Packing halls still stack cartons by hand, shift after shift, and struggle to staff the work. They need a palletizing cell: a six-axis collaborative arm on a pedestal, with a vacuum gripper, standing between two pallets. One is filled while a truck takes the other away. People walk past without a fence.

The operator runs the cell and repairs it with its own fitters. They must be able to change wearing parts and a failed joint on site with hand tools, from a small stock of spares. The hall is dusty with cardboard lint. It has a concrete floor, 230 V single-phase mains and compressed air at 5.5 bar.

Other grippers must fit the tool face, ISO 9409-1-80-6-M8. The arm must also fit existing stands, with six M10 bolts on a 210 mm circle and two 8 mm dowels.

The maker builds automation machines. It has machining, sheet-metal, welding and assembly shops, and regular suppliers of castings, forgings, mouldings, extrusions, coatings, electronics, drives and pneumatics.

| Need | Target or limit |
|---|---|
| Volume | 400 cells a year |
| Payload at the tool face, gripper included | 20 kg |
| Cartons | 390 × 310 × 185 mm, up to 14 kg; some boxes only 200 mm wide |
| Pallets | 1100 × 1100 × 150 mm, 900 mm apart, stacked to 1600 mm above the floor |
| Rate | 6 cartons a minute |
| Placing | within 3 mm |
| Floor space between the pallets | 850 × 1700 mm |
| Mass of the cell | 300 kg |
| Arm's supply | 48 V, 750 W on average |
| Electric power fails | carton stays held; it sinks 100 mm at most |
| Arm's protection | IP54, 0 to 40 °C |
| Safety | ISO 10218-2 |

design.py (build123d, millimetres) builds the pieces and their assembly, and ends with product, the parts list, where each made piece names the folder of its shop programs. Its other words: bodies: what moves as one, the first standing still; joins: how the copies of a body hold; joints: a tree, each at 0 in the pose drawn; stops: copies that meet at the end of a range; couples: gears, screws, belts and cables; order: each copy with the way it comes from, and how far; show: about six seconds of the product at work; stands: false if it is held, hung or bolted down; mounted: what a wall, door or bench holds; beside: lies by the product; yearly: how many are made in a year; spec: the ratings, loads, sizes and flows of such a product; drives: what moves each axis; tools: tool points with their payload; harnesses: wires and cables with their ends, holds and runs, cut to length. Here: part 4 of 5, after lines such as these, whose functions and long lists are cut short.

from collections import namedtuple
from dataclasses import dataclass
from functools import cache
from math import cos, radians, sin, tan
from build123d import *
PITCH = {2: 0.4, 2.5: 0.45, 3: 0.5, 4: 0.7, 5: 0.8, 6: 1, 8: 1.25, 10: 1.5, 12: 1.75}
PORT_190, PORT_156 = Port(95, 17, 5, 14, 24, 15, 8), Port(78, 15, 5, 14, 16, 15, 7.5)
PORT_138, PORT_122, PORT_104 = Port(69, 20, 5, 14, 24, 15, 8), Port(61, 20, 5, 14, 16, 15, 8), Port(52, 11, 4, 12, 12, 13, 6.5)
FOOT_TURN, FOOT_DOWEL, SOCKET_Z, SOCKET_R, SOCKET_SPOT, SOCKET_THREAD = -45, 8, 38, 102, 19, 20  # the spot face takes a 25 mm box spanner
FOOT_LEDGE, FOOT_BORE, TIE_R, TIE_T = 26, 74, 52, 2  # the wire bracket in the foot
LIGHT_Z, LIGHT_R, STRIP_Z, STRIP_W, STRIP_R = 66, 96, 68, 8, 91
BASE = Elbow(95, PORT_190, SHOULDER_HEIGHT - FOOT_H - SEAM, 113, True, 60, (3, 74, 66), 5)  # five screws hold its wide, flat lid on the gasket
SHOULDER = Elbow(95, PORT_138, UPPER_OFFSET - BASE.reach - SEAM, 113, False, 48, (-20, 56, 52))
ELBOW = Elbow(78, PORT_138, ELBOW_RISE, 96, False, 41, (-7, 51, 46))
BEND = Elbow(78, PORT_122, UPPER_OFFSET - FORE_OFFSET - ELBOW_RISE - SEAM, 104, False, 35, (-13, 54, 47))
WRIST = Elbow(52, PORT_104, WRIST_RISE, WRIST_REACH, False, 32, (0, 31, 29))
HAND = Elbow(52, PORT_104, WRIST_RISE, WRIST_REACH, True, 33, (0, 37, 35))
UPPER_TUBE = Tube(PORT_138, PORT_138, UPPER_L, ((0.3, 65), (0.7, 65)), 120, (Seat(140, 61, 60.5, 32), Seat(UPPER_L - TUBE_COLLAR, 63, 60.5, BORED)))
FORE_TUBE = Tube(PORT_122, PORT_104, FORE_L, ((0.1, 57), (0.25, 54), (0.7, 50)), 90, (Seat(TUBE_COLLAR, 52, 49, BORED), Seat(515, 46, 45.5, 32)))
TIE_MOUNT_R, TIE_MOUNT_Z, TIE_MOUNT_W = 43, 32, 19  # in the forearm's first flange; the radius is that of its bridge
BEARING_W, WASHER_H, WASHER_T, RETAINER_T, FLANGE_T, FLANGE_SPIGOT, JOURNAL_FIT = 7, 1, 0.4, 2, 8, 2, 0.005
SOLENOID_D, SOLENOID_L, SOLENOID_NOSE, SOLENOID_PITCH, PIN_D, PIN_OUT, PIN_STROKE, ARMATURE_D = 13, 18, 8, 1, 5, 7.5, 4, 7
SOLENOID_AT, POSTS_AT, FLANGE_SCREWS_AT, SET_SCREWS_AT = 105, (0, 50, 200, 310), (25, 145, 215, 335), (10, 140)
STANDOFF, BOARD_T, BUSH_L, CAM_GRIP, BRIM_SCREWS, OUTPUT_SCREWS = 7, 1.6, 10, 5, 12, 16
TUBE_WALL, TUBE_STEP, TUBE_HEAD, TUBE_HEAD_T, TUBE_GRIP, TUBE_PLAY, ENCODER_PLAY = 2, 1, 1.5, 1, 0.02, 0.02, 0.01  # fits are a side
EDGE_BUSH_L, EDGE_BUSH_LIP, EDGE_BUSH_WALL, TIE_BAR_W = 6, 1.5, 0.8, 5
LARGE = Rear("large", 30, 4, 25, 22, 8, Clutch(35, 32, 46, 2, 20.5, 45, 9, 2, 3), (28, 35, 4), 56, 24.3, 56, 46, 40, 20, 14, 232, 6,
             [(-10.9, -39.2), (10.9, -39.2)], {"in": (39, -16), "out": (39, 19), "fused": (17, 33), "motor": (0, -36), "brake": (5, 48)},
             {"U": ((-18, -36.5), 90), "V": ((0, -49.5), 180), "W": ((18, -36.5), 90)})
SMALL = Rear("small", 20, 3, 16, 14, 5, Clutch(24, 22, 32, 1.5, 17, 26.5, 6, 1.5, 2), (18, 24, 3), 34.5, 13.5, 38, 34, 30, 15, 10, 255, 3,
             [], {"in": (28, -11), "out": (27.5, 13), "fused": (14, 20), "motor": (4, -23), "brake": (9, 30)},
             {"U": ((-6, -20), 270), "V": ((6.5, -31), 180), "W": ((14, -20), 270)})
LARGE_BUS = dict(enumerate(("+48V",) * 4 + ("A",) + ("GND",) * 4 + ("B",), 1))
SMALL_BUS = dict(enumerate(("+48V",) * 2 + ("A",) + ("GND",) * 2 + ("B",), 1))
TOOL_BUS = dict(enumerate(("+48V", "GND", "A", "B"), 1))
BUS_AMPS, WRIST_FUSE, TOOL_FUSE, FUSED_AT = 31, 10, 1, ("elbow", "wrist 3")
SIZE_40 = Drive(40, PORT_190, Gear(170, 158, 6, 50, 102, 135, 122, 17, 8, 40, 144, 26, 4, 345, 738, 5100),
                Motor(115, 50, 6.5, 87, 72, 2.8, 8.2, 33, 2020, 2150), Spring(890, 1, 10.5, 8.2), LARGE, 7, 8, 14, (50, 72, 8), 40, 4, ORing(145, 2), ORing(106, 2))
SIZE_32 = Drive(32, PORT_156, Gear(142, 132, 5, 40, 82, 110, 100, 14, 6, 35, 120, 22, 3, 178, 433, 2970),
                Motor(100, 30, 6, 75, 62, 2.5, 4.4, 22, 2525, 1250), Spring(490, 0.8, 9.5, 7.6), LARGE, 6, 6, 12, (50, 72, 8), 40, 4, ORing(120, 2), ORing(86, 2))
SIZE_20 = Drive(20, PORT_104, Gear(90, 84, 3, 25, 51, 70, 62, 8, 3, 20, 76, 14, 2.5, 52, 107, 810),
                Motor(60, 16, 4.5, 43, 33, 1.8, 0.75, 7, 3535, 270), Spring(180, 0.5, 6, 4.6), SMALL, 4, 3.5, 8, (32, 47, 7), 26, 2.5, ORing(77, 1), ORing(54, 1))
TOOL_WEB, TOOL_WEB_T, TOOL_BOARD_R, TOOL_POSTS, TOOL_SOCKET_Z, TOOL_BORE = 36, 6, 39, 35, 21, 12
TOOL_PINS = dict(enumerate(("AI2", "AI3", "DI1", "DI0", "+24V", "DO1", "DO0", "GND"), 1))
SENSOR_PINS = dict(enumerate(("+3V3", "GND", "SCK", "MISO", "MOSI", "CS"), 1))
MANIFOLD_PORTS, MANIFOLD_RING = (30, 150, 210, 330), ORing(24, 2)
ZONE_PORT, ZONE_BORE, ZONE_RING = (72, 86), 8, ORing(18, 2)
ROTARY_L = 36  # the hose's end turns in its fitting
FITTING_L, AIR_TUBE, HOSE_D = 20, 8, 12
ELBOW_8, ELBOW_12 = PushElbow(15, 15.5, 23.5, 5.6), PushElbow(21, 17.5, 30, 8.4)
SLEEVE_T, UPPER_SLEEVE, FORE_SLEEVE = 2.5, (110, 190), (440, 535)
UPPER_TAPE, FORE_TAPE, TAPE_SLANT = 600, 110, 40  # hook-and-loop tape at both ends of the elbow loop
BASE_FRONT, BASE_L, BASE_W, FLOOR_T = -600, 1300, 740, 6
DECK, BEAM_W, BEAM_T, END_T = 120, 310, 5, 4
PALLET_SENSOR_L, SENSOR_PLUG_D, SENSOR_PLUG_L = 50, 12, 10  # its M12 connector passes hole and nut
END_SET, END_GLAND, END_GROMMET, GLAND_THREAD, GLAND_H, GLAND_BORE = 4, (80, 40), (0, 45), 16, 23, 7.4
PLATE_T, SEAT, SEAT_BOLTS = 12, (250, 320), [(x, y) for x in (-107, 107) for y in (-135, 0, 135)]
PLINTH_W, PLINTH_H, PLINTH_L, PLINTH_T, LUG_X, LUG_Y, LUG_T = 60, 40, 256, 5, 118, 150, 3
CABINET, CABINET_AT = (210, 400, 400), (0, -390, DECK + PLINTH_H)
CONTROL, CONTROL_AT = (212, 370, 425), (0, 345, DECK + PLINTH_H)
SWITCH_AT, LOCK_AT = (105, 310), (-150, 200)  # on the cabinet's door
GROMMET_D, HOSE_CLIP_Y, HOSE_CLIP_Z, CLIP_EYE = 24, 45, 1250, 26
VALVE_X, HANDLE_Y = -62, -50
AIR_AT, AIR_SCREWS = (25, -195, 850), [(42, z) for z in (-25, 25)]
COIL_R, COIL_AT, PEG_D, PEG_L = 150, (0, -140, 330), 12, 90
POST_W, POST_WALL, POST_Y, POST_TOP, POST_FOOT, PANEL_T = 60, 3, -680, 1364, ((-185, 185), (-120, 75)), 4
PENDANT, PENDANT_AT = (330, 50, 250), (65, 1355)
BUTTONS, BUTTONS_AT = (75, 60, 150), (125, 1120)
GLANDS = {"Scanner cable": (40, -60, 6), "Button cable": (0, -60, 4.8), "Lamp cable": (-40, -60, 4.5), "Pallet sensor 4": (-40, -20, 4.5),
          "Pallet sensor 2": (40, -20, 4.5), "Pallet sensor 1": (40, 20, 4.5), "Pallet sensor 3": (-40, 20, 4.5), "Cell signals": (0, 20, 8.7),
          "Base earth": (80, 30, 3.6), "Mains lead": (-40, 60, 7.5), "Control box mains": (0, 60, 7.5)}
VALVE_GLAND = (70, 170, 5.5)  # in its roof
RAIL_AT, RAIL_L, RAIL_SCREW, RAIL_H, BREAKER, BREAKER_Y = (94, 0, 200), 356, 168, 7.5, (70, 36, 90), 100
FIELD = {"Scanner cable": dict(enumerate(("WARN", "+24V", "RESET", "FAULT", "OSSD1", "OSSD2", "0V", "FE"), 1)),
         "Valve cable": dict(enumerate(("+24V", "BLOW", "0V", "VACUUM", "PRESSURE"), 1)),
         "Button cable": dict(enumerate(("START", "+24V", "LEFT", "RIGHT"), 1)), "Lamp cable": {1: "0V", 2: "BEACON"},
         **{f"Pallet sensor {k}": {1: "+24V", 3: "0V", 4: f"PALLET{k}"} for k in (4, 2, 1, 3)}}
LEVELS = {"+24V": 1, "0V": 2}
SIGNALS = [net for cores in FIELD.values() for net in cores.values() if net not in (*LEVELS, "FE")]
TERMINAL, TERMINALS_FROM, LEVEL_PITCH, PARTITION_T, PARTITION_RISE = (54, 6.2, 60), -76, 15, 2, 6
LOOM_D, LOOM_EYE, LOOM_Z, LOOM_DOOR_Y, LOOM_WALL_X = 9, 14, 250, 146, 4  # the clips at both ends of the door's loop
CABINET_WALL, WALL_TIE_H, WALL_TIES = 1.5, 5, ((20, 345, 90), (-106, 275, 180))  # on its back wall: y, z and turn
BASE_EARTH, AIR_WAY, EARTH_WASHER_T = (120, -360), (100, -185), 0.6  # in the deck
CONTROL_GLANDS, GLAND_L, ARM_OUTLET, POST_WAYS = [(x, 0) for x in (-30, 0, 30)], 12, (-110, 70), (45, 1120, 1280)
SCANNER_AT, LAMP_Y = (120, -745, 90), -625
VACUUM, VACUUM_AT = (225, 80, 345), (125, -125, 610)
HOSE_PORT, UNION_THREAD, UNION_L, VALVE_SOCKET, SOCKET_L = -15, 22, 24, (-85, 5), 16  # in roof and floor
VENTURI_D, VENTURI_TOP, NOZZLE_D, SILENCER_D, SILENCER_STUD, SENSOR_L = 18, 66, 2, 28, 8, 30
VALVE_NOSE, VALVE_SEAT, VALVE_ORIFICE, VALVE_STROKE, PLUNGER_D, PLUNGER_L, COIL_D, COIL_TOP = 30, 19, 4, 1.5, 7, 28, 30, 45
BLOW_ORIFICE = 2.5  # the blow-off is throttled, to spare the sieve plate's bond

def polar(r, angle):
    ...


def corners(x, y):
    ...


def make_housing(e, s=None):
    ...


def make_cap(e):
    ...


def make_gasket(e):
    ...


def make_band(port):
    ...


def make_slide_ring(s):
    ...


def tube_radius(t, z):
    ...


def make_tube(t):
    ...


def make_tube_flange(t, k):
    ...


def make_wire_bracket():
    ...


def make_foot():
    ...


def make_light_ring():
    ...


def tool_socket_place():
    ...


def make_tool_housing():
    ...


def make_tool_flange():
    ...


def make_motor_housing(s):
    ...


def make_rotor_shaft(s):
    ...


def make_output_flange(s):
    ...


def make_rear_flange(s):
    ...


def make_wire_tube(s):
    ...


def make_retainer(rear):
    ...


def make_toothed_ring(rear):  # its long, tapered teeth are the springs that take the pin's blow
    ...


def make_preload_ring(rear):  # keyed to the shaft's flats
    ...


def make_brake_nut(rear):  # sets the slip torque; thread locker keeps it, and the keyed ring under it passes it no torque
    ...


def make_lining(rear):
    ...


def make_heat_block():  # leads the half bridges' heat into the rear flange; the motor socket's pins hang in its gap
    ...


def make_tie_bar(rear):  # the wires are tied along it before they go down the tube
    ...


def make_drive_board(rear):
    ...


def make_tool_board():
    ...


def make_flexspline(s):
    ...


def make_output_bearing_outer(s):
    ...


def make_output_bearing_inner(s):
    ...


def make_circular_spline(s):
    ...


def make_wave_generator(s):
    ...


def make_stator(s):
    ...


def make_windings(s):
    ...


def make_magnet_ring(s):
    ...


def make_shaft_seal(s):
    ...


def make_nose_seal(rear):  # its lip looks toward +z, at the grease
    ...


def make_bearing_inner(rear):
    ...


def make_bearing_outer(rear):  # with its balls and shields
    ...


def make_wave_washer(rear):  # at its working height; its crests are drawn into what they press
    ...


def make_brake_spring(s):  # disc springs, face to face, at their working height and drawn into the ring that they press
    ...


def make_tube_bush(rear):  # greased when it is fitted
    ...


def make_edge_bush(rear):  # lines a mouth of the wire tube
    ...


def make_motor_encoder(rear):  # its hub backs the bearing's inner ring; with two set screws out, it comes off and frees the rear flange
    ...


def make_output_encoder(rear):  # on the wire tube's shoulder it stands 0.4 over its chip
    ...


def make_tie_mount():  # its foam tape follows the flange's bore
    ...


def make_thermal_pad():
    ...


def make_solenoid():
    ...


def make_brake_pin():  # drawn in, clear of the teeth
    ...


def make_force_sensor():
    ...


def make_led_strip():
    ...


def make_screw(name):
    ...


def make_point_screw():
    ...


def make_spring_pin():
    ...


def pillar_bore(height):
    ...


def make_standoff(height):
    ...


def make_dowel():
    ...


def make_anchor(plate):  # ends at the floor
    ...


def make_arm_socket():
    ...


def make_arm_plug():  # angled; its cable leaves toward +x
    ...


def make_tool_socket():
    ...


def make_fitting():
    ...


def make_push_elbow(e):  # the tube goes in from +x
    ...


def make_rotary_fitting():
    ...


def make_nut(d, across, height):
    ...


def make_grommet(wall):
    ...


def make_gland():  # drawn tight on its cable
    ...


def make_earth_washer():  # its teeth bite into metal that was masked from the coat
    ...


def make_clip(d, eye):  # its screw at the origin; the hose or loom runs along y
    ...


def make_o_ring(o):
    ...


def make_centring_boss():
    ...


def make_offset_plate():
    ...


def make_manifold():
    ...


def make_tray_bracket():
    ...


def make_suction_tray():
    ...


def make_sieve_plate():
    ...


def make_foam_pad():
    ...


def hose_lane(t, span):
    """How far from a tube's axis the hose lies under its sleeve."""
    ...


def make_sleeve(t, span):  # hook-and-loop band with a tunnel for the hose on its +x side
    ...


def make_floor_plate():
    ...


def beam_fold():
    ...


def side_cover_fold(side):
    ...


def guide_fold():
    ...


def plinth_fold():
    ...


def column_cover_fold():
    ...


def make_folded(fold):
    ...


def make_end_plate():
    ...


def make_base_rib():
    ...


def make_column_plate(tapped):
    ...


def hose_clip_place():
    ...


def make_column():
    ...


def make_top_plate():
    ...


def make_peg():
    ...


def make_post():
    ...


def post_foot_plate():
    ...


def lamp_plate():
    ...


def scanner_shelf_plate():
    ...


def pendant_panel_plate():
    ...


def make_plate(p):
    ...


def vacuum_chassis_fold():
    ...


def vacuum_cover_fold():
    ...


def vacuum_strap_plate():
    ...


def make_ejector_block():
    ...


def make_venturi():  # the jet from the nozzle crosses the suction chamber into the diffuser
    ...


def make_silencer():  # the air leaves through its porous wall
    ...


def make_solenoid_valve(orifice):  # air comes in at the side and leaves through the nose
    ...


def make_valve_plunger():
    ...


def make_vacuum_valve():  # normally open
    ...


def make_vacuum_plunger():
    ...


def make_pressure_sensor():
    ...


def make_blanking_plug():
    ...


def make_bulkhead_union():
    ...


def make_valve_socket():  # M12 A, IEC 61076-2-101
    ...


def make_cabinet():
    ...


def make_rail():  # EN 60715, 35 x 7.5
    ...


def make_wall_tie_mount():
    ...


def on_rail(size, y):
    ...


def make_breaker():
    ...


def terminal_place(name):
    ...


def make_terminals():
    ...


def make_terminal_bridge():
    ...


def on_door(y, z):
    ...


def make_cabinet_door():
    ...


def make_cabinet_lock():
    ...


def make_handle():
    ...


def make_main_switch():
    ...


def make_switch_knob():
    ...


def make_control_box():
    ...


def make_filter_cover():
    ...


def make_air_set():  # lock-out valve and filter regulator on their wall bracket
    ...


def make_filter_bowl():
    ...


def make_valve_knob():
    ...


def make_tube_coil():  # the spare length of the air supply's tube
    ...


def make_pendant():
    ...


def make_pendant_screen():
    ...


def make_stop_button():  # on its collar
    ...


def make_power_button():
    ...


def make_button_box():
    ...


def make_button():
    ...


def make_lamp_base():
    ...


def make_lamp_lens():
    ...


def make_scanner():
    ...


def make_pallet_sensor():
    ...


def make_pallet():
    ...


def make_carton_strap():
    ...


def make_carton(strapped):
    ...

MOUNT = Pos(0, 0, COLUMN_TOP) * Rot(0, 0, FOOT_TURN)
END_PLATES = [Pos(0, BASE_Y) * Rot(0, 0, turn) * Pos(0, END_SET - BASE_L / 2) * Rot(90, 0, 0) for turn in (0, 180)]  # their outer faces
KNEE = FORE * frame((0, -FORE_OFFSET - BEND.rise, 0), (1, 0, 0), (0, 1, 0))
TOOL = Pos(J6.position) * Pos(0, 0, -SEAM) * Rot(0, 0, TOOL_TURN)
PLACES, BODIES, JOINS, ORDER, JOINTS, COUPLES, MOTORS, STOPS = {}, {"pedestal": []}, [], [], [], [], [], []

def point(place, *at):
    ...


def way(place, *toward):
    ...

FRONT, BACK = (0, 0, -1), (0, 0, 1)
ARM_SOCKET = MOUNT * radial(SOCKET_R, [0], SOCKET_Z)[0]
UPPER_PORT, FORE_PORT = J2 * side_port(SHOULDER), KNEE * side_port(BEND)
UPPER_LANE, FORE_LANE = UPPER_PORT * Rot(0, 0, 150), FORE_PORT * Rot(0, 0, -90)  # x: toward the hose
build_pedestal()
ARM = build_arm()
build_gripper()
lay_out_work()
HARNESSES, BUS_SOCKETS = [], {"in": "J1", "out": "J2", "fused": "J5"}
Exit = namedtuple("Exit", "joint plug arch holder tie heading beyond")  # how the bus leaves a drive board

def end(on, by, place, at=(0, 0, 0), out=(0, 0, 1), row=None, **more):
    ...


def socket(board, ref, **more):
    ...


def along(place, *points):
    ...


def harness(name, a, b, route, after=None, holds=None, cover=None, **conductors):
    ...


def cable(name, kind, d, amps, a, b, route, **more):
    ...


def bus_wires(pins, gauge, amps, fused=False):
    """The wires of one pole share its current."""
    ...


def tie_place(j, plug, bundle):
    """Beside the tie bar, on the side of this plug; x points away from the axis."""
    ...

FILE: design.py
def down_tube(j, plug, bundle):
    """From a plug along the tie bar and down through the wire tube."""
    s, tie = j.drive, tie_place(j, plug, bundle)
    (x, y), (u, v, top) = s.rear.plugs[plug], (j.place.inverse() * tie).position
    arch = along(j.place, (0.75 * x + 0.25 * u, 0.5 * (y + v), top - 2.5))
    beyond = along(j.place, (0.3 * u, 0.6 * v, top - 4), (0, 0, s.tail + 6), (0, 0, s.tail - 10), (0, 0, s.nose - TUBE_HEAD_T - EDGE_BUSH_LIP))
    return Exit(j, plug, arch, j.bar, point(tie), way(tie, -1, 0, 0), beyond)


def toward_port(j, plug, bundle):
    """From a plug in an arch, down the pillar's outer side and on to the housing's port."""
    rear, deck = j.drive.rear, j.drive.board + BOARD_T
    (x, y), outer = rear.plugs[plug], rear.posts + 3.3 + bundle / 2
    arch = along(j.place, ((x + outer) / 2, y / 2, deck + 0.9 * rear.pillar))
    return Exit(j, plug, arch, j.pillar, point(j.place, outer, 0, deck + 0.6 * rear.pillar), way(j.place, *FRONT), along(j.place, (outer + 0.35 * rear.pillar, 0, deck + 6)))


def bus_link(name, near, far, lengths, between, wires, after, holds=None, **more):
    """From one drive board to the next, tied near both plugs.

    One end is fitted on the bench, through its open port. An end that has to pass a wire tube gets its housing afterwards.
    """
    first = near if near.holder == near.joint.pillar else far
    when = [{"after": e.joint.last} if e is first else {} for e in (near, far)]
    a, b = (socket(e.joint.board, BUS_SOCKETS[e.plug], keyed=f"{colour} housing", fitted_in_place=e.holder == e.joint.bar, **at)
            for e, colour, at in zip((near, far), ("white", "black"), when))
    route = [lengths[0], *near.arch, "near", lengths[1], *near.beyond, *between, *far.beyond[::-1], "far", lengths[2], *far.arch]
    harness(name, a, b, route, after, {"near": bus_tie(near, 1, **when[0]), "far": bus_tie(far, -1, **when[1]), **(holds or {})}, wires=wires, **more)


def bus_tie(leaving, sense, **more):
    return {"tie": leaving.holder, "at": leaving.tie, "along": [sense * v for v in leaving.heading], **more}


def wire_joint(j, motor_lead, brake_lead):
    s, rear, name = j.drive, j.drive.rear, j.name.capitalize()
    back, (x, y), (u, v) = s.flange + FLANGE_T, polar(s.can - 2.5 - rear.leads_t / 2, rear.leads_at), rear.plugs["motor"]
    rows, gauge, pitch, arch, inward = (2, 12, 3, 39, 8) if rear is LARGE else (1, 18, 2.3, 26, 0)  # the large motors have two leads a phase
    mouth, phases = j.place * Pos(x, y, back) * Rot(0, 0, rear.leads_at), list(zip("UVW", ("red", "white", "black")))
    pins = {str(k + 1): point(mouth, pitch * (k // 3 - (rows - 1) / 2), pitch * (k % 3 - 1), 0) for k in range(3 * rows)}
    harness(f"{name} motor", end(j.windings, "lead", mouth, row=(0, 1, 0), pins=pins), socket(j.board, "J3"),
            [motor_lead, *along(j.place, ((x + u) / 2, (y + v) / 2 + inward, s.board + arch))], j.board,
            wires=[[net, f"a.{k}", f"b.{k}", f"AWG{gauge} PTFE {colour}", s.motor.amps / rows] for k, (net, colour) in enumerate(phases * rows, 1)])
    (x, y), (u, v) = polar(rear.clutch.pin, SOLENOID_AT), rear.plugs["brake"]
    harness(f"{name} brake", end(j.solenoid, "lead", j.place, (x, y, back + SOLENOID_L), row=(1, 0, 0), pitch=2), socket(j.board, "J4"),
            [brake_lead, *along(j.place, ((x + u) / 2, (y + v) / 2, back + SOLENOID_L + 9))], j.board,
            wires=[["+12V", "a.1", "b.1", "AWG26 silicone red", 0.17], ["BRAKE", "a.2", "b.2", "AWG26 silicone black", 0.17]])


def wire_arm():
    base, shoulder, elbow, wrist_1, wrist_2, wrist_3 = ARM
    for j in ARM:
        wire_joint(j, *{40: (78, 35), 32: (75, 35), 20: (48, 32)}[j.drive.size])
    heavy, thick, thin, finest = bus_wires(LARGE_BUS, 16, BUS_AMPS), 7, 3.6, 2.1  # and the bundles' diameters

    # Two wires share the solder cup of each of the socket's four power contacts
    cups = {str(k): point(ARM_SOCKET, *polar(4.5, 36 * k), -14) for k in LARGE_BUS}
    riser = down_tube(base, "in", thick)
    harness("Foot bus", end("Arm socket-1", "solder", ARM_SOCKET, (0, 0, -14), FRONT, pins=cups, after="Arm socket-1"), socket(base.board, "J1", keyed="black housing", fitted_in_place=True),
            [38, "tie", 335, *along(MOUNT, (15, 0, SOCKET_Z + 5)), *riser.beyond[::-1], "far", 33, *riser.arch], "@base joint",
            {"tie": {"tie": "Wire bracket-1", "at": point(MOUNT, TIE_R, 0, FOOT_LEDGE + TIE_T + thick / 2 + 0.2), "along": way(MOUNT, -1, 0, 0), "after": "Arm socket-1"},
             "far": bus_tie(riser, -1)}, wires=heavy)
    harness("Light ring", end("Arm socket-1", "solder", ARM_SOCKET, (-8, 0, -14), FRONT, (0, 1, 0), pitch=2),
            end("LED strip-1", "lead", MOUNT, (STRIP_R, 0, STRIP_Z + STRIP_W / 2), (-1, 0, 0), (0, 1, 0), pitch=1.4), [60, *along(MOUNT, (68, 0, 60))], "Arm socket-1",
            wires=[["LAMP+", "a.1", "b.1", "AWG26 silicone red", 0.07], ["LAMP-", "a.2", "b.2", "AWG26 silicone black", 0.07]])
    bus_link("Shoulder bus", toward_port(base, "out", thick), down_tube(shoulder, "in", thick), (39, 325, 33), [], heavy, "@shoulder and tube")
    bus_link("Upper arm bus", toward_port(shoulder, "out", thick + 1), toward_port(elbow, "in", thick + 1), (38, 860, 50),
             along(UPPER_PORT, (0, 0, 30), (0, 0, UPPER_TUBE.length - 30)), heavy, "@shoulder and tube", cover="braid")
    mount = {"tie": "Tie mount-1", "at": point(FORE_PORT, TIE_MOUNT_R - (thin + 1) / 2, 0, TIE_MOUNT_Z), "along": way(FORE_PORT)}
    bus_link("Forearm bus", down_tube(elbow, "fused", thin + 1), toward_port(wrist_1, "in", thin + 1), (36, 365, 29),
             [*along(KNEE, (20, 0, 50)), "mount", 585, *along(FORE_PORT, (15, 0, FORE_TUBE.length - 60))],
             bus_wires(SMALL_BUS, 20, WRIST_FUSE, True), "@wrist 1 joint", {"mount": mount}, cover="braid")
    for near, far, after in ((wrist_1, wrist_2, "@hand"), (wrist_2, wrist_3, "@wrist 3 joint")):
        bus_link(f"{far.name.capitalize()} bus", down_tube(near, "out", thin), toward_port(far, "in", thin), (27, 175, 29), [], bus_wires(SMALL_BUS, 20, WRIST_FUSE), after)
    deck, last = STANDOFF + BOARD_T - TOOL_WEB, down_tube(wrist_3, "fused", finest)
    harness("Tool bus", socket(wrist_3.board, "J5", fitted_in_place=True), socket("Tool board-1", "J1"), [30, *last.arch, "near", 188, *last.beyond], "@wrist 3 joint",
            {"near": bus_tie(last, 1)}, wires=bus_wires(TOOL_BUS, 26, TOOL_FUSE, True))
    harness("Tool socket", socket("Tool board-1", "J2", fitted_in_place=True),
            end("Tool socket-1", "lead", TOOL * tool_socket_place(), (0, 0, -9), FRONT, (0, 1, 0), pitch=0.85), [24], "Tool socket-1",
            wires=[[net, f"a.{k}", f"b.{k}", f"AWG28 {colour}", 0.6] for (k, net), colour in zip(TOOL_PINS.items(), CORE_COLOURS)])
    harness("Force sensor", socket("Tool board-1", "J3"), end("Force sensor-1", "lead", TOOL, (0, 0, -TOOL_WEB - TOOL_WEB_T - 0.5), row=(1, 0, 0), pitch=0.9),
            [60, *along(TOOL, (7, 5, deck - 4.6), (18, 0, deck - 4.6), (9, -9, deck - 4.6))], "Force sensor-1",
            wires=[[net, f"a.{k}", f"b.{k}", f"AWG28 {colour}", 0.03] for (k, net), colour in zip(SENSOR_PINS.items(), "red black yellow green blue white".split())])


CORE_COLOURS = "white brown green yellow grey pink blue red black violet grey-pink red-blue white-green brown-green white-yellow yellow-brown white-grey grey-brown".split()  # DIN 47100
M12_COLOURS, MAINS_COLOURS = "brown white blue black grey".split(), ("brown", "blue", "green-yellow")


def clamp(block, side, level=0):
    """A screw clamp on top of a terminal (side 1) or under it (side -1)."""
    return point(Pos(CABINET_AT) * terminal_place(block), (level - 1) * LEVEL_PITCH, 0, side * TERMINAL[2] / 2)


def on_terminals(nets, side, supply=None):
    """Each net ends on the block of its name; +24V and 0V end on the supply levels of the block given."""
    pins = {net: clamp(supply, side, LEVELS[net]) if net in LEVELS else clamp(net, side) for net in nets}
    middle = [(min(v) + max(v)) / 2 for v in zip(*pins.values())]
    return end("Terminals-1", "ferrule", Location(), middle, (0, 0, side), (0, 1, 0), pins=pins, fitted_in_place=True)


def on_breaker(side):
    return end("Breaker-1", "ferrule", Pos(CABINET_AT) * on_rail(BREAKER, BREAKER_Y), (0, 0, side * BREAKER[2] / 2), (0, 0, side), (0, 1, 0), pitch=BREAKER[1] / 2, fitted_in_place=True)


def gland(name):
    """The gland in the cabinet's floor grips the cable."""
    return {"gland": {"by": "Cabinet-1", "at": point(Pos(CABINET_AT), *GLANDS[name][:2], 0), "along": [0, 0, 1]}}


def cabinet_cable(name, mm2, cores, start, clamps, route, holds=None):
    size, grip = (GLANDS[name][2], gland(name)) if name in GLANDS else (VALVE_GLAND[2], {})
    harness(name, start, clamps, route, "Scanner-1", {**grip, **(holds or {})}, cables=[{"kind": f"{len(cores)}x{mm2} cable", "d": size, "from": "a", "to": "b", "cores": cores}])


def field_cable(name, mm2, amps, start, route, holds=None):
    """From a 24 V unit to the clamps under its terminals."""
    nets, colours = FIELD[name], M12_COLOURS if start["by"].startswith("M12") else CORE_COLOURS
    own = [net for net in nets.values() if net in SIGNALS]
    cabinet_cable(name, mm2, [[net, str(pin), net, colours[pin - 1], amps] for pin, net in nets.items()], start, on_terminals(nets.values(), -1, own[len(own) // 2]), route, holds)


def base_entry(k):
    """The gland in an end plate grips the cable where it enters the base."""
    place = PLACES["Gland"][k - 1]
    return {"entry": {"by": f"Gland-{k}", "at": point(place, 0, 0, GLAND_H / 3), "along": way(place, *FRONT)}}


def loom_clip(k, sense):
    return {"by": f"Loom clip-{k}", "at": point(PLACES["Loom clip"][k - 1], LOOM_EYE, 0, LOOM_D / 2 + LUG_T), "along": [0, 0, sense]}


def wire_cabinet():
    cabinet, brown, blue, earth = Pos(CABINET_AT), "1.5 mm2 flex brown", "1.5 mm2 flex blue", "2.5 mm2 flex green-yellow"
    back = cabinet * on_door(*SWITCH_AT) * Pos(0, 0, -55)
    # To the door in one sleeve, which is clipped to wall and door and hangs in a loop beside the hinges
    HARNESSES.append({"name": "Door loom", "after": "Scanner-1", "holds": {"wall": loom_clip(1, -1), "door": loom_clip(2, 1)},
                      "ends": {"feed": on_terminals(("BOND", "L", "N"), 1), "breaker": on_breaker(1),
                               "switch": end("Main switch-1", "ferrule", back, out=FRONT, row=(1, 0, 0), pins={str(k): point(back, *p, 0) for k, p in zip((1, 3, 4, 2), corners(7, 10))}),
                               "stud": end("Earth washer-2", "ring M5", PLACES["Earth washer"][1], (0, 0, EARTH_WASHER_T), out=(0, -1, 0), row=BACK)},
                      "runs": [{"via": ["feed", 290, *along(cabinet, (40, 70, 325), (0, 160, 320)), "wall"], "cover": "orange sleeve"}, ["breaker", 170, *along(cabinet, (25, 145, 305)), "wall"],
                               {"via": ["wall", 320, *along(cabinet, (-45, 165, 110)), "door"], "cover": "orange sleeve"},
                               {"via": ["door", 185, *along(cabinet, (-50, 160, 305), (-5, 135, 310)), "switch"], "cover": "orange sleeve"}, ["door", 90, "stud"]],
                      "wires": [["L", "feed.L", "switch.1", brown, 10], ["N", "feed.N", "switch.3", blue, 10], ["PE", "feed.BOND", "stud.1", earth],
                                ["L1", "switch.2", "breaker.1", brown, 10], ["N1", "switch.4", "breaker.2", blue, 10]]})
    HARNESSES.append({"name": "Control box mains", "after": "Scanner-1", "holds": gland("Control box mains"),
                      "ends": {"a": control_port(0), "strip": {"by": "strip", "at": point(cabinet, 35, 85, 85), "along": [0, 0, 1]}, "breaker": on_breaker(-1), "earth": on_terminals(["PE out"], -1)},
                      "runs": [["a", 875, [-30, 260, 25], [-30, 0, FLOOR_T + 18], [-15, -270, 30], "gland", 101, "strip"], ["strip", 75, "breaker"], ["strip", 90, "earth"]],
                      "cables": [{"kind": "3x1.5 cable", "d": GLANDS["Control box mains"][2], "from": "a", "to": "strip",
                                  "cores": [[net, str(k), str(k), colour, 7 * (net != "PE")] for k, (net, colour) in enumerate(zip(("L2", "N2", "PE"), MAINS_COLOURS), 1)]}],
                      "wires": [["L2", "strip.1", "breaker.1", brown, 7], ["N2", "strip.2", "breaker.2", blue, 7], ["PE", "strip.3", "earth.PE out", "1.5 mm2 flex green-yellow"]]})
    harness("Base earth", end("Earth washer-1", "ring M5", Pos(*BASE_EARTH, DECK + EARTH_WASHER_T), out=(-1, 0, 0), row=BACK), on_terminals(["BOND"], -1),
            [54, "gland", 180], "Scanner-1", gland("Base earth"), wires=[["PE", "a.1", "b.BOND", "2.5 mm2 green-yellow"]])
    roof = {"by": "Cabinet-1", "at": point(cabinet, *VALVE_GLAND[:2], CABINET[2] + GLAND_L / 2), "along": [0, 0, -1]}
    ties = {f"tie {k}": {"tie": f"Wall tie mount-{k}", "at": point(place, 0, 0, WALL_TIE_H + (VALVE_GLAND[2] + 1) / 2), "along": way(place, 0, 1, 0)}
            for k, place in enumerate(PLACES["Wall tie mount"], 1)}
    field_cable("Valve cable", 0.34, 0.52, end("Valve socket-1", "M12 5", PLACES["Valve socket"][0], (0, 0, SOCKET_L)),
                [420, [85, -125, 505], [150, -160, 520], [160, -215, 600], [105, -225, 640], "gland", 190, "tie 1", 165, "tie 2", 280, *along(cabinet, (80, -106, 200), (75, -75, 105))], {"gland": roof, **ties})


def control_port(k):  # the cables go on to sockets inside the control box
    return end("Control box-1", "lead", Pos(CONTROL_AT), (*CONTROL_GLANDS[k], -GLAND_L), FRONT)


def through(k, x, z):
    """A place in the grommet of an end plate."""
    return point(END_PLATES[k] * Pos(END_GROMMET), x, z, 0)


def wire_cell():
    control, air, low, far_end = Pos(CONTROL_AT), Pos(AIR_AT), FLOOR_T + 18, BASE_FRONT + BASE_L + 50
    front, post = POST_Y - POST_W / 2 - PANEL_T, [[0, POST_Y + POST_W / 2, z] for z in POST_WAYS]

    cable("Robot cable", "4x4 screened grey robot cable with two twisted pairs", 13.5, BUS_AMPS / 2, end("Arm socket-1", "M23", ARM_SOCKET, (42, 0, 38), (1, 0, 0), drawn="Arm plug-1"),
          end("Control box-1", "M23", control, (CONTROL[0] / 2 + GLAND_L, *ARM_OUTLET), (1, 0, 0), exit=[0, 0, 1]),
          [1325, [130, -90, 1290], [190, -75, 1140], [230, -70, 980], [220, -40, 700], [160, 200, 430]])
    cable("Pendant cable", "8x0.25 screened cable", 7, 1, end("Pendant-1", "lead", Pos(PENDANT_AT[0], front - 20, PENDANT_AT[1] - PENDANT[2] / 2), out=FRONT), {**control_port(2), "by": "M12 8", "fitted_in_place": True},
          [1550, [75, -730, 1030], [135, -740, 840], [230, -790, 580], [290, -815, 340], [270, -790, 90], [170, -760, 40], [90, -690, 40], "entry",
           1025, [80, -400, low], [80, -200, low], [75, 0, low], [55, 220, low], [35, 320, 55]], holds=base_entry(1), after="Scanner-1")
    field_cable("Scanner cable", 0.25, 0.2, end("Scanner-1", "lead", Pos(SCANNER_AT), (49, 0, 25), (1, 0, 0)),
                [590, [215, -745, 100], [220, -725, 65], [150, -680, 62], [45, -640, 55], through(0, 5, 2), [20, -520, 50], "gland", 175])
    field_cable("Lamp cable", 0.34, 0.15, end("Lamp base-1", "lead", Pos(0, LAMP_Y, POST_TOP), out=FRONT),
                [1675, post[2], [-8, POST_Y - 5, POST_WAYS[2] - 60], [-8, POST_Y - 5, POST_WAYS[0] + 60], [-5, *post[0][1:]], through(0, -5, 2), [-30, -510, 50], "gland", 220])
    field_cable("Button cable", 0.25, 0.1, end("Button box-1", "lead", Pos(BUTTONS_AT[0], front, BUTTONS_AT[1]), out=(0, 1, 0)),
                [1665, [60, POST_Y + 85, POST_WAYS[1]], post[1], [8, POST_Y - 5, POST_WAYS[1] - 60], [8, POST_Y - 5, POST_WAYS[0] + 60], [5, *post[0][1:]], through(0, 0, -5), [0, -510, 45], "gland", 190])
    for k, place in enumerate(PLACES["Pallet sensor"], 1):  # each is plugged in as its cover goes on; a bight under the cover gives the slack for that
        x, y, z = place.position
        bight = [[0.62 * x, 0.92 * y, z + 15], [0.45 * x, y, z]]
        route = [1190, *bight, [0.33 * x, y - 80, low], [0.33 * x, 200, low], [0.33 * x, 0, low], [0.3 * x, -220, low], [0.15 * x, -340, 55]] if y > 0 else [400, *bight, [0.22 * x, y + 25, z + 15]]
        field_cable(f"Pallet sensor {k}", 0.25, 0.1, end(f"Pallet sensor-{k}", "M12 4", place, (0, 0, -PALLET_SENSOR_L - SENSOR_PLUG_L), FRONT, keyed="label"),
                    [*route, "gland", 175 if x > 0 else 210])
    nets = ["0V", "+24V", *SIGNALS]
    cabinet_cable("Cell signals", 0.25, [[net, str(k), net, colour, 1.1 if net in LEVELS else 0.3] for k, (net, colour) in enumerate(zip(nets, CORE_COLOURS), 1)], control_port(1), on_terminals(nets, 1, "FEED"),
                  [920, [0, 260, 25], [15, 0, low], [20, -300, 25], "gland", 555, *along(Pos(CABINET_AT), (-35, 10, 200), (-30, -10, 330), (15, -20, 360))])
    nets = ("L", "N", "PE")
    cabinet_cable("Mains lead", 1.5, [[net, str(k), net, colour, 10 * (net != "PE")] for k, (net, colour) in enumerate(zip(nets, MAINS_COLOURS), 1)],
                  {"by": "open", "at": [-END_GLAND[0], far_end, END_GLAND[1]], "out": [0, -1, 0]}, on_terminals(nets, -1),
                  [47, "entry", 1160, [-70, 450, low], [-60, 0, low], [-55, -260, 30], "gland", 200], base_entry(2))

    # The inlet joins the coil by a push-in union, which isn't drawn; the supply is the coil's own end
    tails = [end("Tube coil-1", by, Pos(COIL_AT), (side * (COIL_R - AIR_TUBE / 2), -AIR_TUBE, 0), (0.3 * side, 0, -side)) for by, side in (("fitting", 1), ("mould", -1))]
    cable("Air inlet", "blue PU hose", AIR_TUBE, 0, tails[0], {"by": "open", "at": [-END_GROMMET[0], far_end, END_GROMMET[1]], "out": [0, -1, 0]},
          [1245, [135, -180, 220], [*AIR_WAY, DECK], [100, -130, 60], [100, 0, 45], [90, 400, 45], through(1, 0, 0)])
    cable("Air supply", "blue PU hose", AIR_TUBE, 0, tails[1], end("Air set-1", "fitting", air, (VALVE_X, 0, -30), FRONT), [530, [-120, -160, 520]])
    cable("Air feed", "black PU hose", AIR_TUBE, 0, end("Air set-1", "fitting", air, (28, -8, 0), (1, 0, 0)), fitting_end("Inlet fitting", 1, FITTING_L),
          [490, [140, -200, 790], [190, -200, 640], [203, -190, 555], [205, -150, 535]])


def wire_vacuum_unit():
    """The leads of both valves and the sensor go to the socket; their three 0 V leads meet in a crimped splice."""
    unit, mount = Pos(VACUUM_AT), PLACES["Lead tie mount"][0]
    coils = {name: end(f"{valve}-1", "lead", PLACES[valve][0], (0, COIL_D / 2 - 4, COIL_TOP), row=(1, 0, 0), pitch=2) for name, valve in (("blow", "Solenoid valve"), ("vacuum", "Vacuum solenoid valve"))}
    wires = [("+24V", "socket.1", "sensor.1", 0.02), ("BLOW", "socket.2", "blow.1", 0.25), ("0V", "socket.3", "splice.1", 0.52), ("VACUUM", "socket.4", "vacuum.1", 0.25), ("PRESSURE", "socket.5", "sensor.3", 0.01),
             ("0V", "splice.1", "sensor.2", 0.02), ("0V", "splice.1", "blow.2", 0.25), ("0V", "splice.1", "vacuum.2", 0.25)]
    colours = dict(zip(FIELD["Valve cable"].values(), M12_COLOURS))
    HARNESSES.append({"name": "Valve leads", "after": "Lead tie mount-1",
                      "ends": {"socket": end("Valve socket-1", "solder", PLACES["Valve socket"][0], (0, 0, -10), FRONT, (1, 0, 0), pitch=2), **coils,
                               "sensor": end("Pressure sensor-1", "lead", PLACES["Pressure sensor"][0], (0, 0, SENSOR_L), row=(0, 1, 0), pitch=1.6),
                               "splice": {"by": "splice", "at": point(mount, 0, 40, 10), "along": [0, 0, 1]}},
                      "holds": {"tie": {"tie": "Lead tie mount-1", "at": point(mount, 0, 0, WALL_TIE_H + 2.5), "along": [0, 0, 1]}},
                      "runs": [["socket", 105, "tie"], ["sensor", 80, *along(unit, (-80, 10, 70)), "tie"], ["tie", 42, "splice"], ["splice", 140, "blow"], ["splice", 185, "vacuum"]],
                      "wires": [[net, a, b, f"AWG24 {colours[net]}", amps] for net, a, b, amps in wires]})


def fitting_end(name, k, reach):
    return end(f"{name}-{k}", "fitting", PLACES[name][k - 1], (0, 0, reach), BACK if reach > 0 else FRONT)


def elbow_end(name, k, e):
    return end(f"{name}-{k}", "fitting", PLACES[name][k - 1], (e.reach, 0, e.height), (1, 0, 0))


def hose_tape(copy, lane, tube, z, slant):
    return {"by": "tape", "on": copy, "at": point(lane, tube_radius(tube, z) + HOSE_D / 2 + 0.5, 0, z), "along": way(lane * Rot(slant, 0, 0))}


def lay_hoses():
    upper, fore = hose_lane(UPPER_TUBE, UPPER_SLEEVE), hose_lane(FORE_TUBE, FORE_SLEEVE)
    holds = {"clip": {"by": "Hose clip-1", "at": point(hose_clip_place(), CLIP_EYE, 0, HOSE_D / 2 + LUG_T), "along": [0, 0, 1]},
             "upper sleeve": {"by": "Upper sleeve-1", "at": point(UPPER_LANE, upper, 0, sum(UPPER_SLEEVE) / 2), "along": way(UPPER_LANE)},
             "upper tape": hose_tape("Upper arm tube-1", UPPER_LANE, UPPER_TUBE, UPPER_TAPE, TAPE_SLANT),
             "fore tape": hose_tape("Forearm tube-1", FORE_LANE, FORE_TUBE, FORE_TAPE, -TAPE_SLANT),
             "fore sleeve": {"by": "Forearm sleeve-1", "at": point(FORE_LANE, fore, 0, sum(FORE_SLEEVE) / 2), "along": way(FORE_LANE)}}
    cable("Ejector hose", "black PU hose", HOSE_D, 0, elbow_end("Hose elbow", 1, ELBOW_12), fitting_end("Bulkhead union", 1, -UNION_L), [268], after="Lead tie mount-1")
    cable("Vacuum hose", "black PU hose", HOSE_D, 0, fitting_end("Bulkhead union", 1, FITTING_L), fitting_end("Rotary fitting", 1, ROTARY_L),
          [345, "clip", 1550, [130, 150, 1400], [230, 380, 1450], [260, 500, 1620], [140, 440, 1760], [-40, 335, 1730], [-185, 295, 1625], "upper sleeve",
           465, "upper tape",
           1030, [-730, 190, 1245], [-830, 100, 1285], [-830, 25, 1350], [-780, -90, 1395], [-745, -205, 1375], [-745, -275, 1285], [-785, -270, 1195], [-865, -175, 1115],
           "fore tape", 392, "fore sleeve",
           # The free end lies over the wrist and round the hand, and unwinds as the tool turns anticlockwise.
           # Its bight behind the wrist is the slack for the three wrists.
           1040, [-1300, -150, 735], [-1380, -125, 705], [-1440, -105, 665], [-1480, -45, 615], [-1430, 20, 575], [-1350, 50, 540],
           [-1250, 110, 500], [-1150, 110, 470], [-1110, 50, 460], [-1140, -25, 460]], holds=holds)
    for k, (_, y) in enumerate(corners(*ZONE_PORT)):
        cable(f"Zone tube {k + 1}", "black PU hose", AIR_TUBE, 0, fitting_end("Push fitting", k + 1, FITTING_L), elbow_end("Air node", 4 - k, ELBOW_8), [195 if y > 0 else 225])


wire_arm()
wire_cell()
wire_cabinet()
wire_vacuum_unit()
lay_hoses()


def copies(name, piece):
    return [place * piece for place in PLACES[name]]


if __name__ == "__main__":
    assembly = Compound(children=[
        *copies("Floor plate", make_floor_plate()),  # Floor plate
        *copies("Base beam", make_folded(beam_fold())),  # Base beam
        *copies("End plate", make_end_plate()),  # End plate
        *copies("Base rib", make_base_rib()),  # Base rib
        *copies("Pallet guide", make_folded(guide_fold())),  # Pallet guide
        *copies("Column seat", make_column_plate(True)),  # Column seat
        *copies("Plinth", make_folded(plinth_fold())),  # Plinth
        *copies("Column foot", make_column_plate(False)),  # Column foot
        *copies("Column", make_column()),  # Column
        *copies("Top plate", make_top_plate()),  # Top plate
        *copies("Peg", make_peg()),  # Peg
        *copies("Dowel", make_dowel()),  # Dowel
        *copies("Post foot", make_plate(post_foot_plate())),  # Post foot
        *copies("Post", make_post()),  # Post
        *copies("Lamp plate", make_plate(lamp_plate())),  # Lamp plate
        *copies("Pendant panel", make_plate(pendant_panel_plate())),  # Pendant panel
        *copies("Scanner shelf", make_plate(scanner_shelf_plate())),  # Scanner shelf
        *copies("Anchor", make_anchor(FLOOR_T)),  # Anchor
        *copies("Post anchor", make_anchor(PLATE_T)),  # Post anchor
        *copies("Post grommet", make_grommet(POST_WALL)),  # Post grommet
        *copies("Beam grommet", make_grommet(BEAM_T)),  # Beam grommet
        *copies("End grommet", make_grommet(END_T)),  # End grommet
        *copies("Gland", make_gland()),  # Gland
        *copies("Earth washer", make_earth_washer()),  # Earth washer
        *copies("Hose clip", make_clip(HOSE_D, CLIP_EYE)),  # Hose clip
        *copies("Loom clip", make_clip(LOOM_D, LOOM_EYE)),  # Loom clip
        *copies("Wall tie mount", make_wall_tie_mount()),  # Wall tie mount
        *copies("Side cover", make_folded(side_cover_fold(1))),  # Side cover
        *copies("Side cover left", make_folded(side_cover_fold(-1))),  # Side cover left
        *copies("Pallet sensor", make_pallet_sensor()),  # Pallet sensor
        *copies("Sensor nut", make_nut(18, 24, 4)),  # Sensor nut
        *copies("Column cover", make_folded(column_cover_fold())),  # Column cover
        *copies("Vacuum chassis", make_folded(vacuum_chassis_fold())),  # Vacuum chassis
        *copies("Vacuum strap", make_plate(vacuum_strap_plate())),  # Vacuum strap
        *copies("Vacuum cover", make_folded(vacuum_cover_fold())),  # Vacuum cover
        *copies("Ejector block", make_ejector_block()),  # Ejector block
        *copies("Venturi", make_venturi()),  # Venturi
        *copies("Silencer", make_silencer()),  # Silencer
        *copies("Inlet fitting", make_fitting()),  # Inlet fitting
        *copies("Blanking plug", make_blanking_plug()),  # Blanking plug
        *copies("Pressure sensor", make_pressure_sensor()),  # Pressure sensor
        *copies("Hose elbow", make_push_elbow(ELBOW_12)),  # Hose elbow
        *copies("Solenoid valve", make_solenoid_valve(BLOW_ORIFICE)),  # Solenoid valve
        *copies("Valve plunger", make_valve_plunger()),  # Valve plunger
        *copies("Vacuum solenoid valve", make_vacuum_valve()),  # Vacuum solenoid valve
        *copies("Vacuum plunger", make_vacuum_plunger()),  # Vacuum plunger
        *copies("Bulkhead union", make_bulkhead_union()),  # Bulkhead union
        *copies("Union nut", make_nut(UNION_THREAD, 27, 6)),  # Union nut
        *copies("Valve socket", make_valve_socket()),  # Valve socket
        *copies("Socket nut", make_nut(GLAND_THREAD, 19, 4)),  # Socket nut
        *copies("Lead tie mount", make_wall_tie_mount()),  # Lead tie mount
        *copies("Air set", make_air_set()),  # Air set
        *copies("Filter bowl", make_filter_bowl()),  # Filter bowl
        *copies("Valve knob", make_valve_knob()),  # Valve knob
        *copies("Tube coil", make_tube_coil()),  # Tube coil
        *copies("Cabinet", make_cabinet()),  # Cabinet
        *copies("Cabinet handle", make_handle()),  # Cabinet handle
        *copies("Rail", make_rail()),  # Rail
        *copies("Terminals", make_terminals()),  # Terminals
        *copies("Terminal bridge", make_terminal_bridge()),  # Terminal bridge
        *copies("Breaker", make_breaker()),  # Breaker
        *copies("Control box", make_control_box()),  # Control box
        *copies("Control box handle", make_handle()),  # Control box handle

        *copies("Filter cover", make_filter_cover()),  # Filter cover
        *copies("Pendant", make_pendant()),  # Pendant
        *copies("Pendant screen", make_pendant_screen()),  # Pendant screen
        *copies("Stop button", make_stop_button()),  # Stop button
        *copies("Power button", make_power_button()),  # Power button
        *copies("Button box", make_button_box()),  # Button box
        *copies("Button", make_button()),  # Button
        *copies("Lamp base", make_lamp_base()),  # Lamp base
        *copies("Lamp lens", make_lamp_lens()),  # Lamp lens
        *copies("Scanner", make_scanner()),  # Scanner
        *copies("Cabinet door", make_cabinet_door()),  # Cabinet door
        *copies("Cabinet lock", make_cabinet_lock()),  # Cabinet lock
        *copies("Main switch", make_main_switch()),  # Main switch
        *copies("Main switch knob", make_switch_knob()),  # Main switch knob
        *copies("Foot", make_foot()),  # Foot
        *copies("LED strip", make_led_strip()),  # LED strip
        *copies("Light ring", make_light_ring()),  # Light ring
        *copies("Wire bracket", make_wire_bracket()),  # Wire bracket
        *copies("Arm socket", make_arm_socket()),  # Arm socket
        *copies("Arm plug", make_arm_plug()),  # Arm plug
        *copies("Rotor shaft 40", make_rotor_shaft(SIZE_40)),  # Rotor shaft 40
        *copies("Motor rotor 40", make_magnet_ring(SIZE_40)),  # Motor rotor 40
        *copies("Brake spring 40", make_brake_spring(SIZE_40)),  # Brake spring 40
        *copies("Tube bush large", make_tube_bush(LARGE)),  # Tube bush large
        *copies("Brake lining large", make_lining(LARGE)),  # Brake lining large
        *copies("Brake nut large", make_brake_nut(LARGE)),  # Brake nut large
        *copies("Nose seal large", make_nose_seal(LARGE)),  # Nose seal large
        *copies("Bearing retainer large", make_retainer(LARGE)),  # Bearing retainer large
        *copies("Edge bush large", make_edge_bush(LARGE)),  # Edge bush large
        *copies("Pillar large", make_standoff(LARGE.pillar)),  # Pillar large
        *copies("Tie bar large", make_tie_bar(LARGE)),  # Tie bar large
        *copies("Brake preload ring large", make_preload_ring(LARGE)),  # Brake preload ring large
        *copies("Brake toothed ring large", make_toothed_ring(LARGE)),  # Brake toothed ring large
        *copies("Motor housing 40", make_motor_housing(SIZE_40)),  # Motor housing 40
        *copies("Shaft seal large", make_shaft_seal(SIZE_40)),  # Shaft seal large
        *copies("Motor stator 40", make_stator(SIZE_40)),  # Motor stator 40
        *copies("Motor windings 40", make_windings(SIZE_40)),  # Motor windings 40
        *copies("Bearing inner ring large", make_bearing_inner(LARGE)),  # Bearing inner ring large
        *copies("Bearing outer ring large", make_bearing_outer(LARGE)),  # Bearing outer ring large
        *copies("Wave washer large", make_wave_washer(LARGE)),  # Wave washer large
        *copies("Rear flange 40", make_rear_flange(SIZE_40)),  # Rear flange 40
        *copies("Brake solenoid", make_solenoid()),  # Brake solenoid
        *copies("Brake pin", make_brake_pin()),  # Brake pin
        *copies("Motor encoder ring large", make_motor_encoder(LARGE)),  # Motor encoder ring large
        *copies("Standoff", make_standoff(STANDOFF)),  # Standoff
        *copies("Heat block", make_heat_block()),  # Heat block
        *copies("Thermal pad", make_thermal_pad()),  # Thermal pad
        *copies("Drive board large", make_drive_board(LARGE)),  # Drive board large
        *copies("Wave generator 40", make_wave_generator(SIZE_40)),  # Wave generator 40
        *copies("Base housing", make_housing(BASE, SIZE_40)),  # Base housing
        *copies("Flexspline 40", make_flexspline(SIZE_40)),  # Flexspline 40
        *copies("Output bearing outer ring 40", make_output_bearing_outer(SIZE_40)),  # Output bearing outer ring 40
        *copies("Output bearing inner ring 40", make_output_bearing_inner(SIZE_40)),  # Output bearing inner ring 40
        *copies("Circular spline 40", make_circular_spline(SIZE_40)),  # Circular spline 40
        *copies("Output flange 40", make_output_flange(SIZE_40)),  # Output flange 40
        *copies("Brim O ring 40", make_o_ring(SIZE_40.brim_ring)),  # Brim O ring 40
        *copies("Spline O ring 40", make_o_ring(SIZE_40.spline_ring)),  # Spline O ring 40
        *copies("Wire tube 40", make_wire_tube(SIZE_40)),  # Wire tube 40
        *copies("Output encoder ring large", make_output_encoder(LARGE)),  # Output encoder ring large
        *copies("Encoder screw", make_point_screw()),  # Encoder screw
        *copies("Ring pin", make_spring_pin()),  # Ring pin
        *copies("Sliding ring 40", make_slide_ring(SIZE_40)),  # Sliding ring 40
        *copies("Seam band 190", make_band(PORT_190)),  # Seam band 190
        *copies("Shoulder housing", make_housing(SHOULDER, SIZE_40)),  # Shoulder housing
        *copies("Upper arm tube", make_tube(UPPER_TUBE)),  # Upper arm tube
        *copies("Upper arm root flange", make_tube_flange(UPPER_TUBE, 0)),  # Upper arm root flange
        *copies("Upper arm end flange", make_tube_flange(UPPER_TUBE, 1)),  # Upper arm end flange
        *copies("Seam band 138", make_band(PORT_138)),  # Seam band 138
        *copies("Rotor shaft 32", make_rotor_shaft(SIZE_32)),  # Rotor shaft 32
        *copies("Motor rotor 32", make_magnet_ring(SIZE_32)),  # Motor rotor 32
        *copies("Brake spring 32", make_brake_spring(SIZE_32)),  # Brake spring 32
        *copies("Motor housing 32", make_motor_housing(SIZE_32)),  # Motor housing 32
        *copies("Motor stator 32", make_stator(SIZE_32)),  # Motor stator 32
        *copies("Motor windings 32", make_windings(SIZE_32)),  # Motor windings 32
        *copies("Rear flange 32", make_rear_flange(SIZE_32)),  # Rear flange 32
        *copies("Wave generator 32", make_wave_generator(SIZE_32)),  # Wave generator 32
        *copies("Elbow housing", make_housing(ELBOW, SIZE_32)),  # Elbow housing
        *copies("Flexspline 32", make_flexspline(SIZE_32)),  # Flexspline 32
        *copies("Output bearing outer ring 32", make_output_bearing_outer(SIZE_32)),  # Output bearing outer ring 32
        *copies("Output bearing inner ring 32", make_output_bearing_inner(SIZE_32)),  # Output bearing inner ring 32
        *copies("Circular spline 32", make_circular_spline(SIZE_32)),  # Circular spline 32
        *copies("Output flange 32", make_output_flange(SIZE_32)),  # Output flange 32
        *copies("Brim O ring 32", make_o_ring(SIZE_32.brim_ring)),  # Brim O ring 32
        *copies("Spline O ring 32", make_o_ring(SIZE_32.spline_ring)),  # Spline O ring 32
        *copies("Wire tube 32", make_wire_tube(SIZE_32)),  # Wire tube 32
        *copies("Sliding ring 32", make_slide_ring(SIZE_32)),  # Sliding ring 32
        *copies("Forearm elbow", make_housing(BEND)),  # Forearm elbow
        *copies("Seam band 156", make_band(PORT_156)),  # Seam band 156
        *copies("Forearm tube", make_tube(FORE_TUBE)),  # Forearm tube
        *copies("Forearm root flange", make_tube_flange(FORE_TUBE, 0)),  # Forearm root flange
        *copies("Forearm end flange", make_tube_flange(FORE_TUBE, 1)),  # Forearm end flange
        *copies("Tie mount", make_tie_mount()),  # Tie mount
        *copies("Seam band 122", make_band(PORT_122)),  # Seam band 122
        *copies("Rotor shaft 20", make_rotor_shaft(SIZE_20)),  # Rotor shaft 20
        *copies("Motor rotor 20", make_magnet_ring(SIZE_20)),  # Motor rotor 20
        *copies("Brake spring 20", make_brake_spring(SIZE_20)),  # Brake spring 20
        *copies("Tube bush small", make_tube_bush(SMALL)),  # Tube bush small
        *copies("Brake lining small", make_lining(SMALL)),  # Brake lining small
        *copies("Brake nut small", make_brake_nut(SMALL)),  # Brake nut small
        *copies("Nose seal small", make_nose_seal(SMALL)),  # Nose seal small
        *copies("Bearing retainer small", make_retainer(SMALL)),  # Bearing retainer small
        *copies("Edge bush small", make_edge_bush(SMALL)),  # Edge bush small
        *copies("Pillar small", make_standoff(SMALL.pillar)),  # Pillar small
        *copies("Tie bar small", make_tie_bar(SMALL)),  # Tie bar small
        *copies("Brake preload ring small", make_preload_ring(SMALL)),  # Brake preload ring small
        *copies("Brake toothed ring small", make_toothed_ring(SMALL)),  # Brake toothed ring small
        *copies("Motor housing 20", make_motor_housing(SIZE_20)),  # Motor housing 20
        *copies("Shaft seal small", make_shaft_seal(SIZE_20)),  # Shaft seal small
        *copies("Motor stator 20", make_stator(SIZE_20)),  # Motor stator 20
        *copies("Motor windings 20", make_windings(SIZE_20)),  # Motor windings 20
        *copies("Bearing inner ring small", make_bearing_inner(SMALL)),  # Bearing inner ring small
        *copies("Bearing outer ring small", make_bearing_outer(SMALL)),  # Bearing outer ring small
        *copies("Wave washer small", make_wave_washer(SMALL)),  # Wave washer small
        *copies("Rear flange 20", make_rear_flange(SIZE_20)),  # Rear flange 20
        *copies("Motor encoder ring small", make_motor_encoder(SMALL)),  # Motor encoder ring small
        *copies("Drive board small", make_drive_board(SMALL)),  # Drive board small
        *copies("Wave generator 20", make_wave_generator(SIZE_20)),  # Wave generator 20
        *copies("Wrist housing", make_housing(WRIST, SIZE_20)),  # Wrist housing
        *copies("Flexspline 20", make_flexspline(SIZE_20)),  # Flexspline 20
        *copies("Output bearing outer ring 20", make_output_bearing_outer(SIZE_20)),  # Output bearing outer ring 20
        *copies("Output bearing inner ring 20", make_output_bearing_inner(SIZE_20)),  # Output bearing inner ring 20
        *copies("Circular spline 20", make_circular_spline(SIZE_20)),  # Circular spline 20
        *copies("Output flange 20", make_output_flange(SIZE_20)),  # Output flange 20
        *copies("Brim O ring 20", make_o_ring(SIZE_20.brim_ring)),  # Brim O ring 20
        *copies("Spline O ring 20", make_o_ring(SIZE_20.spline_ring)),  # Spline O ring 20
        *copies("Wire tube 20", make_wire_tube(SIZE_20)),  # Wire tube 20
        *copies("Output encoder ring small", make_output_encoder(SMALL)),  # Output encoder ring small
        *copies("Sliding ring 20", make_slide_ring(SIZE_20)),  # Sliding ring 20
        *copies("Seam band 104", make_band(PORT_104)),  # Seam band 104
        *copies("Hand housing", make_housing(HAND, SIZE_20)),  # Hand housing
        *copies("Tool housing", make_tool_housing()),  # Tool housing
        *copies("Force sensor", make_force_sensor()),  # Force sensor
        *copies("Tool flange", make_tool_flange()),  # Tool flange
        *copies("Tool board", make_tool_board()),  # Tool board
        *copies("Tool socket", make_tool_socket()),  # Tool socket
        *copies("Base gasket", make_gasket(BASE)),  # Base gasket
        *copies("Base cap", make_cap(BASE)),  # Base cap
        *copies("Shoulder gasket", make_gasket(SHOULDER)),  # Shoulder gasket
        *copies("Shoulder cap", make_cap(SHOULDER)),  # Shoulder cap
        *copies("Elbow gasket", make_gasket(ELBOW)),  # Elbow gasket
        *copies("Elbow cap", make_cap(ELBOW)),  # Elbow cap
        *copies("Forearm gasket", make_gasket(BEND)),  # Forearm gasket
        *copies("Forearm cap", make_cap(BEND)),  # Forearm cap
        *copies("Wrist gasket", make_gasket(WRIST)),  # Wrist gasket
        *copies("Wrist cap", make_cap(WRIST)),  # Wrist cap
        *copies("Hand gasket", make_gasket(HAND)),  # Hand gasket
        *copies("Hand cap", make_cap(HAND)),  # Hand cap
        *copies("Offset plate", make_offset_plate()),  # Offset plate
        *copies("Centring boss", make_centring_boss()),  # Centring boss
        *copies("Manifold", make_manifold()),  # Manifold
        *copies("Push fitting", make_fitting()),  # Push fitting
        *copies("Rotary fitting", make_rotary_fitting()),  # Rotary fitting
        *copies("O ring", make_o_ring(MANIFOLD_RING)),  # O ring
        *copies("Tray bracket", make_tray_bracket()),  # Tray bracket
        *copies("Zone O ring", make_o_ring(ZONE_RING)),  # Zone O ring
        *copies("Suction tray", make_suction_tray()),  # Suction tray
        *copies("Sieve plate", make_sieve_plate()),  # Sieve plate
        *copies("Foam pad", make_foam_pad()),  # Foam pad
        *copies("Air node", make_push_elbow(ELBOW_8)),  # Air node
        *copies("Upper sleeve", make_sleeve(UPPER_TUBE, UPPER_SLEEVE)),  # Upper sleeve
        *copies("Forearm sleeve", make_sleeve(FORE_TUBE, FORE_SLEEVE)),  # Forearm sleeve
        *copies("Pallet", make_pallet()),  # Pallet
        *copies("Carton", make_carton(True)),  # Carton
        *copies("Carton strap", make_carton_strap()),  # Carton strap
        *copies("Held carton", make_carton(False)),  # Held carton
        *copies("ISO4762 M12x25", make_screw("ISO4762 M12x25")),  # ISO4762 M12x25
        *copies("ISO7380 M5x10", make_screw("ISO7380 M5x10")),  # ISO7380 M5x10
        *copies("ISO7380 M5x12", make_screw("ISO7380 M5x12")),  # ISO7380 M5x12
        *copies("ISO7380 M3x8", make_screw("ISO7380 M3x8")),  # ISO7380 M3x8
        *copies("ISO4762 M10x30", make_screw("ISO4762 M10x30")),  # ISO4762 M10x30
        *copies("ISO7380 M3x10", make_screw("ISO7380 M3x10")),  # ISO7380 M3x10
        *copies("ISO10642 M3x10", make_screw("ISO10642 M3x10")),  # ISO10642 M3x10
        *copies("ISO4762 M3x12", make_screw("ISO4762 M3x12")),  # ISO4762 M3x12
        *copies("ISO7380 M3x6", make_screw("ISO7380 M3x6")),  # ISO7380 M3x6
        *copies("ISO4762 M4x12", make_screw("ISO4762 M4x12")),  # ISO4762 M4x12
        *copies("ISO4762 M6x50", make_screw("ISO4762 M6x50")),  # ISO4762 M6x50
        *copies("ISO4762 M8x40", make_screw("ISO4762 M8x40")),  # ISO4762 M8x40
        *copies("ISO4026 M3x4", make_screw("ISO4026 M3x4")),  # ISO4026 M3x4
        *copies("ISO10642 M5x14", make_screw("ISO10642 M5x14")),  # ISO10642 M5x14
        *copies("ISO4762 M5x40", make_screw("ISO4762 M5x40")),  # ISO4762 M5x40
        *copies("ISO4762 M6x35", make_screw("ISO4762 M6x35")),  # ISO4762 M6x35
        *copies("ISO10642 M4x10", make_screw("ISO10642 M4x10")),  # ISO10642 M4x10
        *copies("ISO4762 M2.5x12", make_screw("ISO4762 M2.5x12")),  # ISO4762 M2.5x12
        *copies("ISO4762 M3x25", make_screw("ISO4762 M3x25")),  # ISO4762 M3x25
        *copies("ISO4762 M3x20", make_screw("ISO4762 M3x20")),  # ISO4762 M3x20
        *copies("ISO10642 M4x12", make_screw("ISO10642 M4x12")),  # ISO10642 M4x12
        *copies("ISO4762 M8x22", make_screw("ISO4762 M8x22")),  # ISO4762 M8x22
        *copies("ISO4762 M5x25", make_screw("ISO4762 M5x25")),  # ISO4762 M5x25
        *copies("ISO4762 M5x20", make_screw("ISO4762 M5x20")),  # ISO4762 M5x20
        *copies("ISO7380 M4x8", make_screw("ISO7380 M4x8")),  # ISO7380 M4x8
        *copies("ISO4032 M5", make_nut(5, 8, 4.7)),  # ISO4032 M5
    ])


# ================================================================ the list of pieces
def made(material, finish, *names, **more):
    return {name: {"folder": name.lower().replace(" ", "_"), "material": material, "finish": finish, **more} for name in names}


def unit(bought, *parts, **more):
    """The pieces of one bought unit: (name, material, finish, grams), and its threads if it has any."""
    return {name: {"bought": bought, "material": material, "finish": finish, "grams": round(grams, 1), **({"threads": rest[0]} if rest else {}), **more}
            for name, material, finish, grams, *rest in parts}


def tapped(holes):
    return [{"male": False, "d": h.d, "pitch": PITCH[h.d], "from": point(h.place), "to": point(h.place, 0, 0, -h.depth)} for h in holes]


def thread(d, pitch, start, end, male=True):
    return [{"male": male, "d": d, "pitch": pitch, "from": [0, 0, start], "to": [0, 0, end]}]


def o_ring(o):
    return {"bought": f"ORING {o.bore}x{o.cord}"}


def pillar(name, height):
    return unit(f"brass hexagon pillar M3, {height} high, with a 6 mm stud", (name, "brass", "brass", 0.22 * height, thread(3, 0.5, 0, -6) + thread(3, 0.5, height, height - pillar_bore(height), False)))
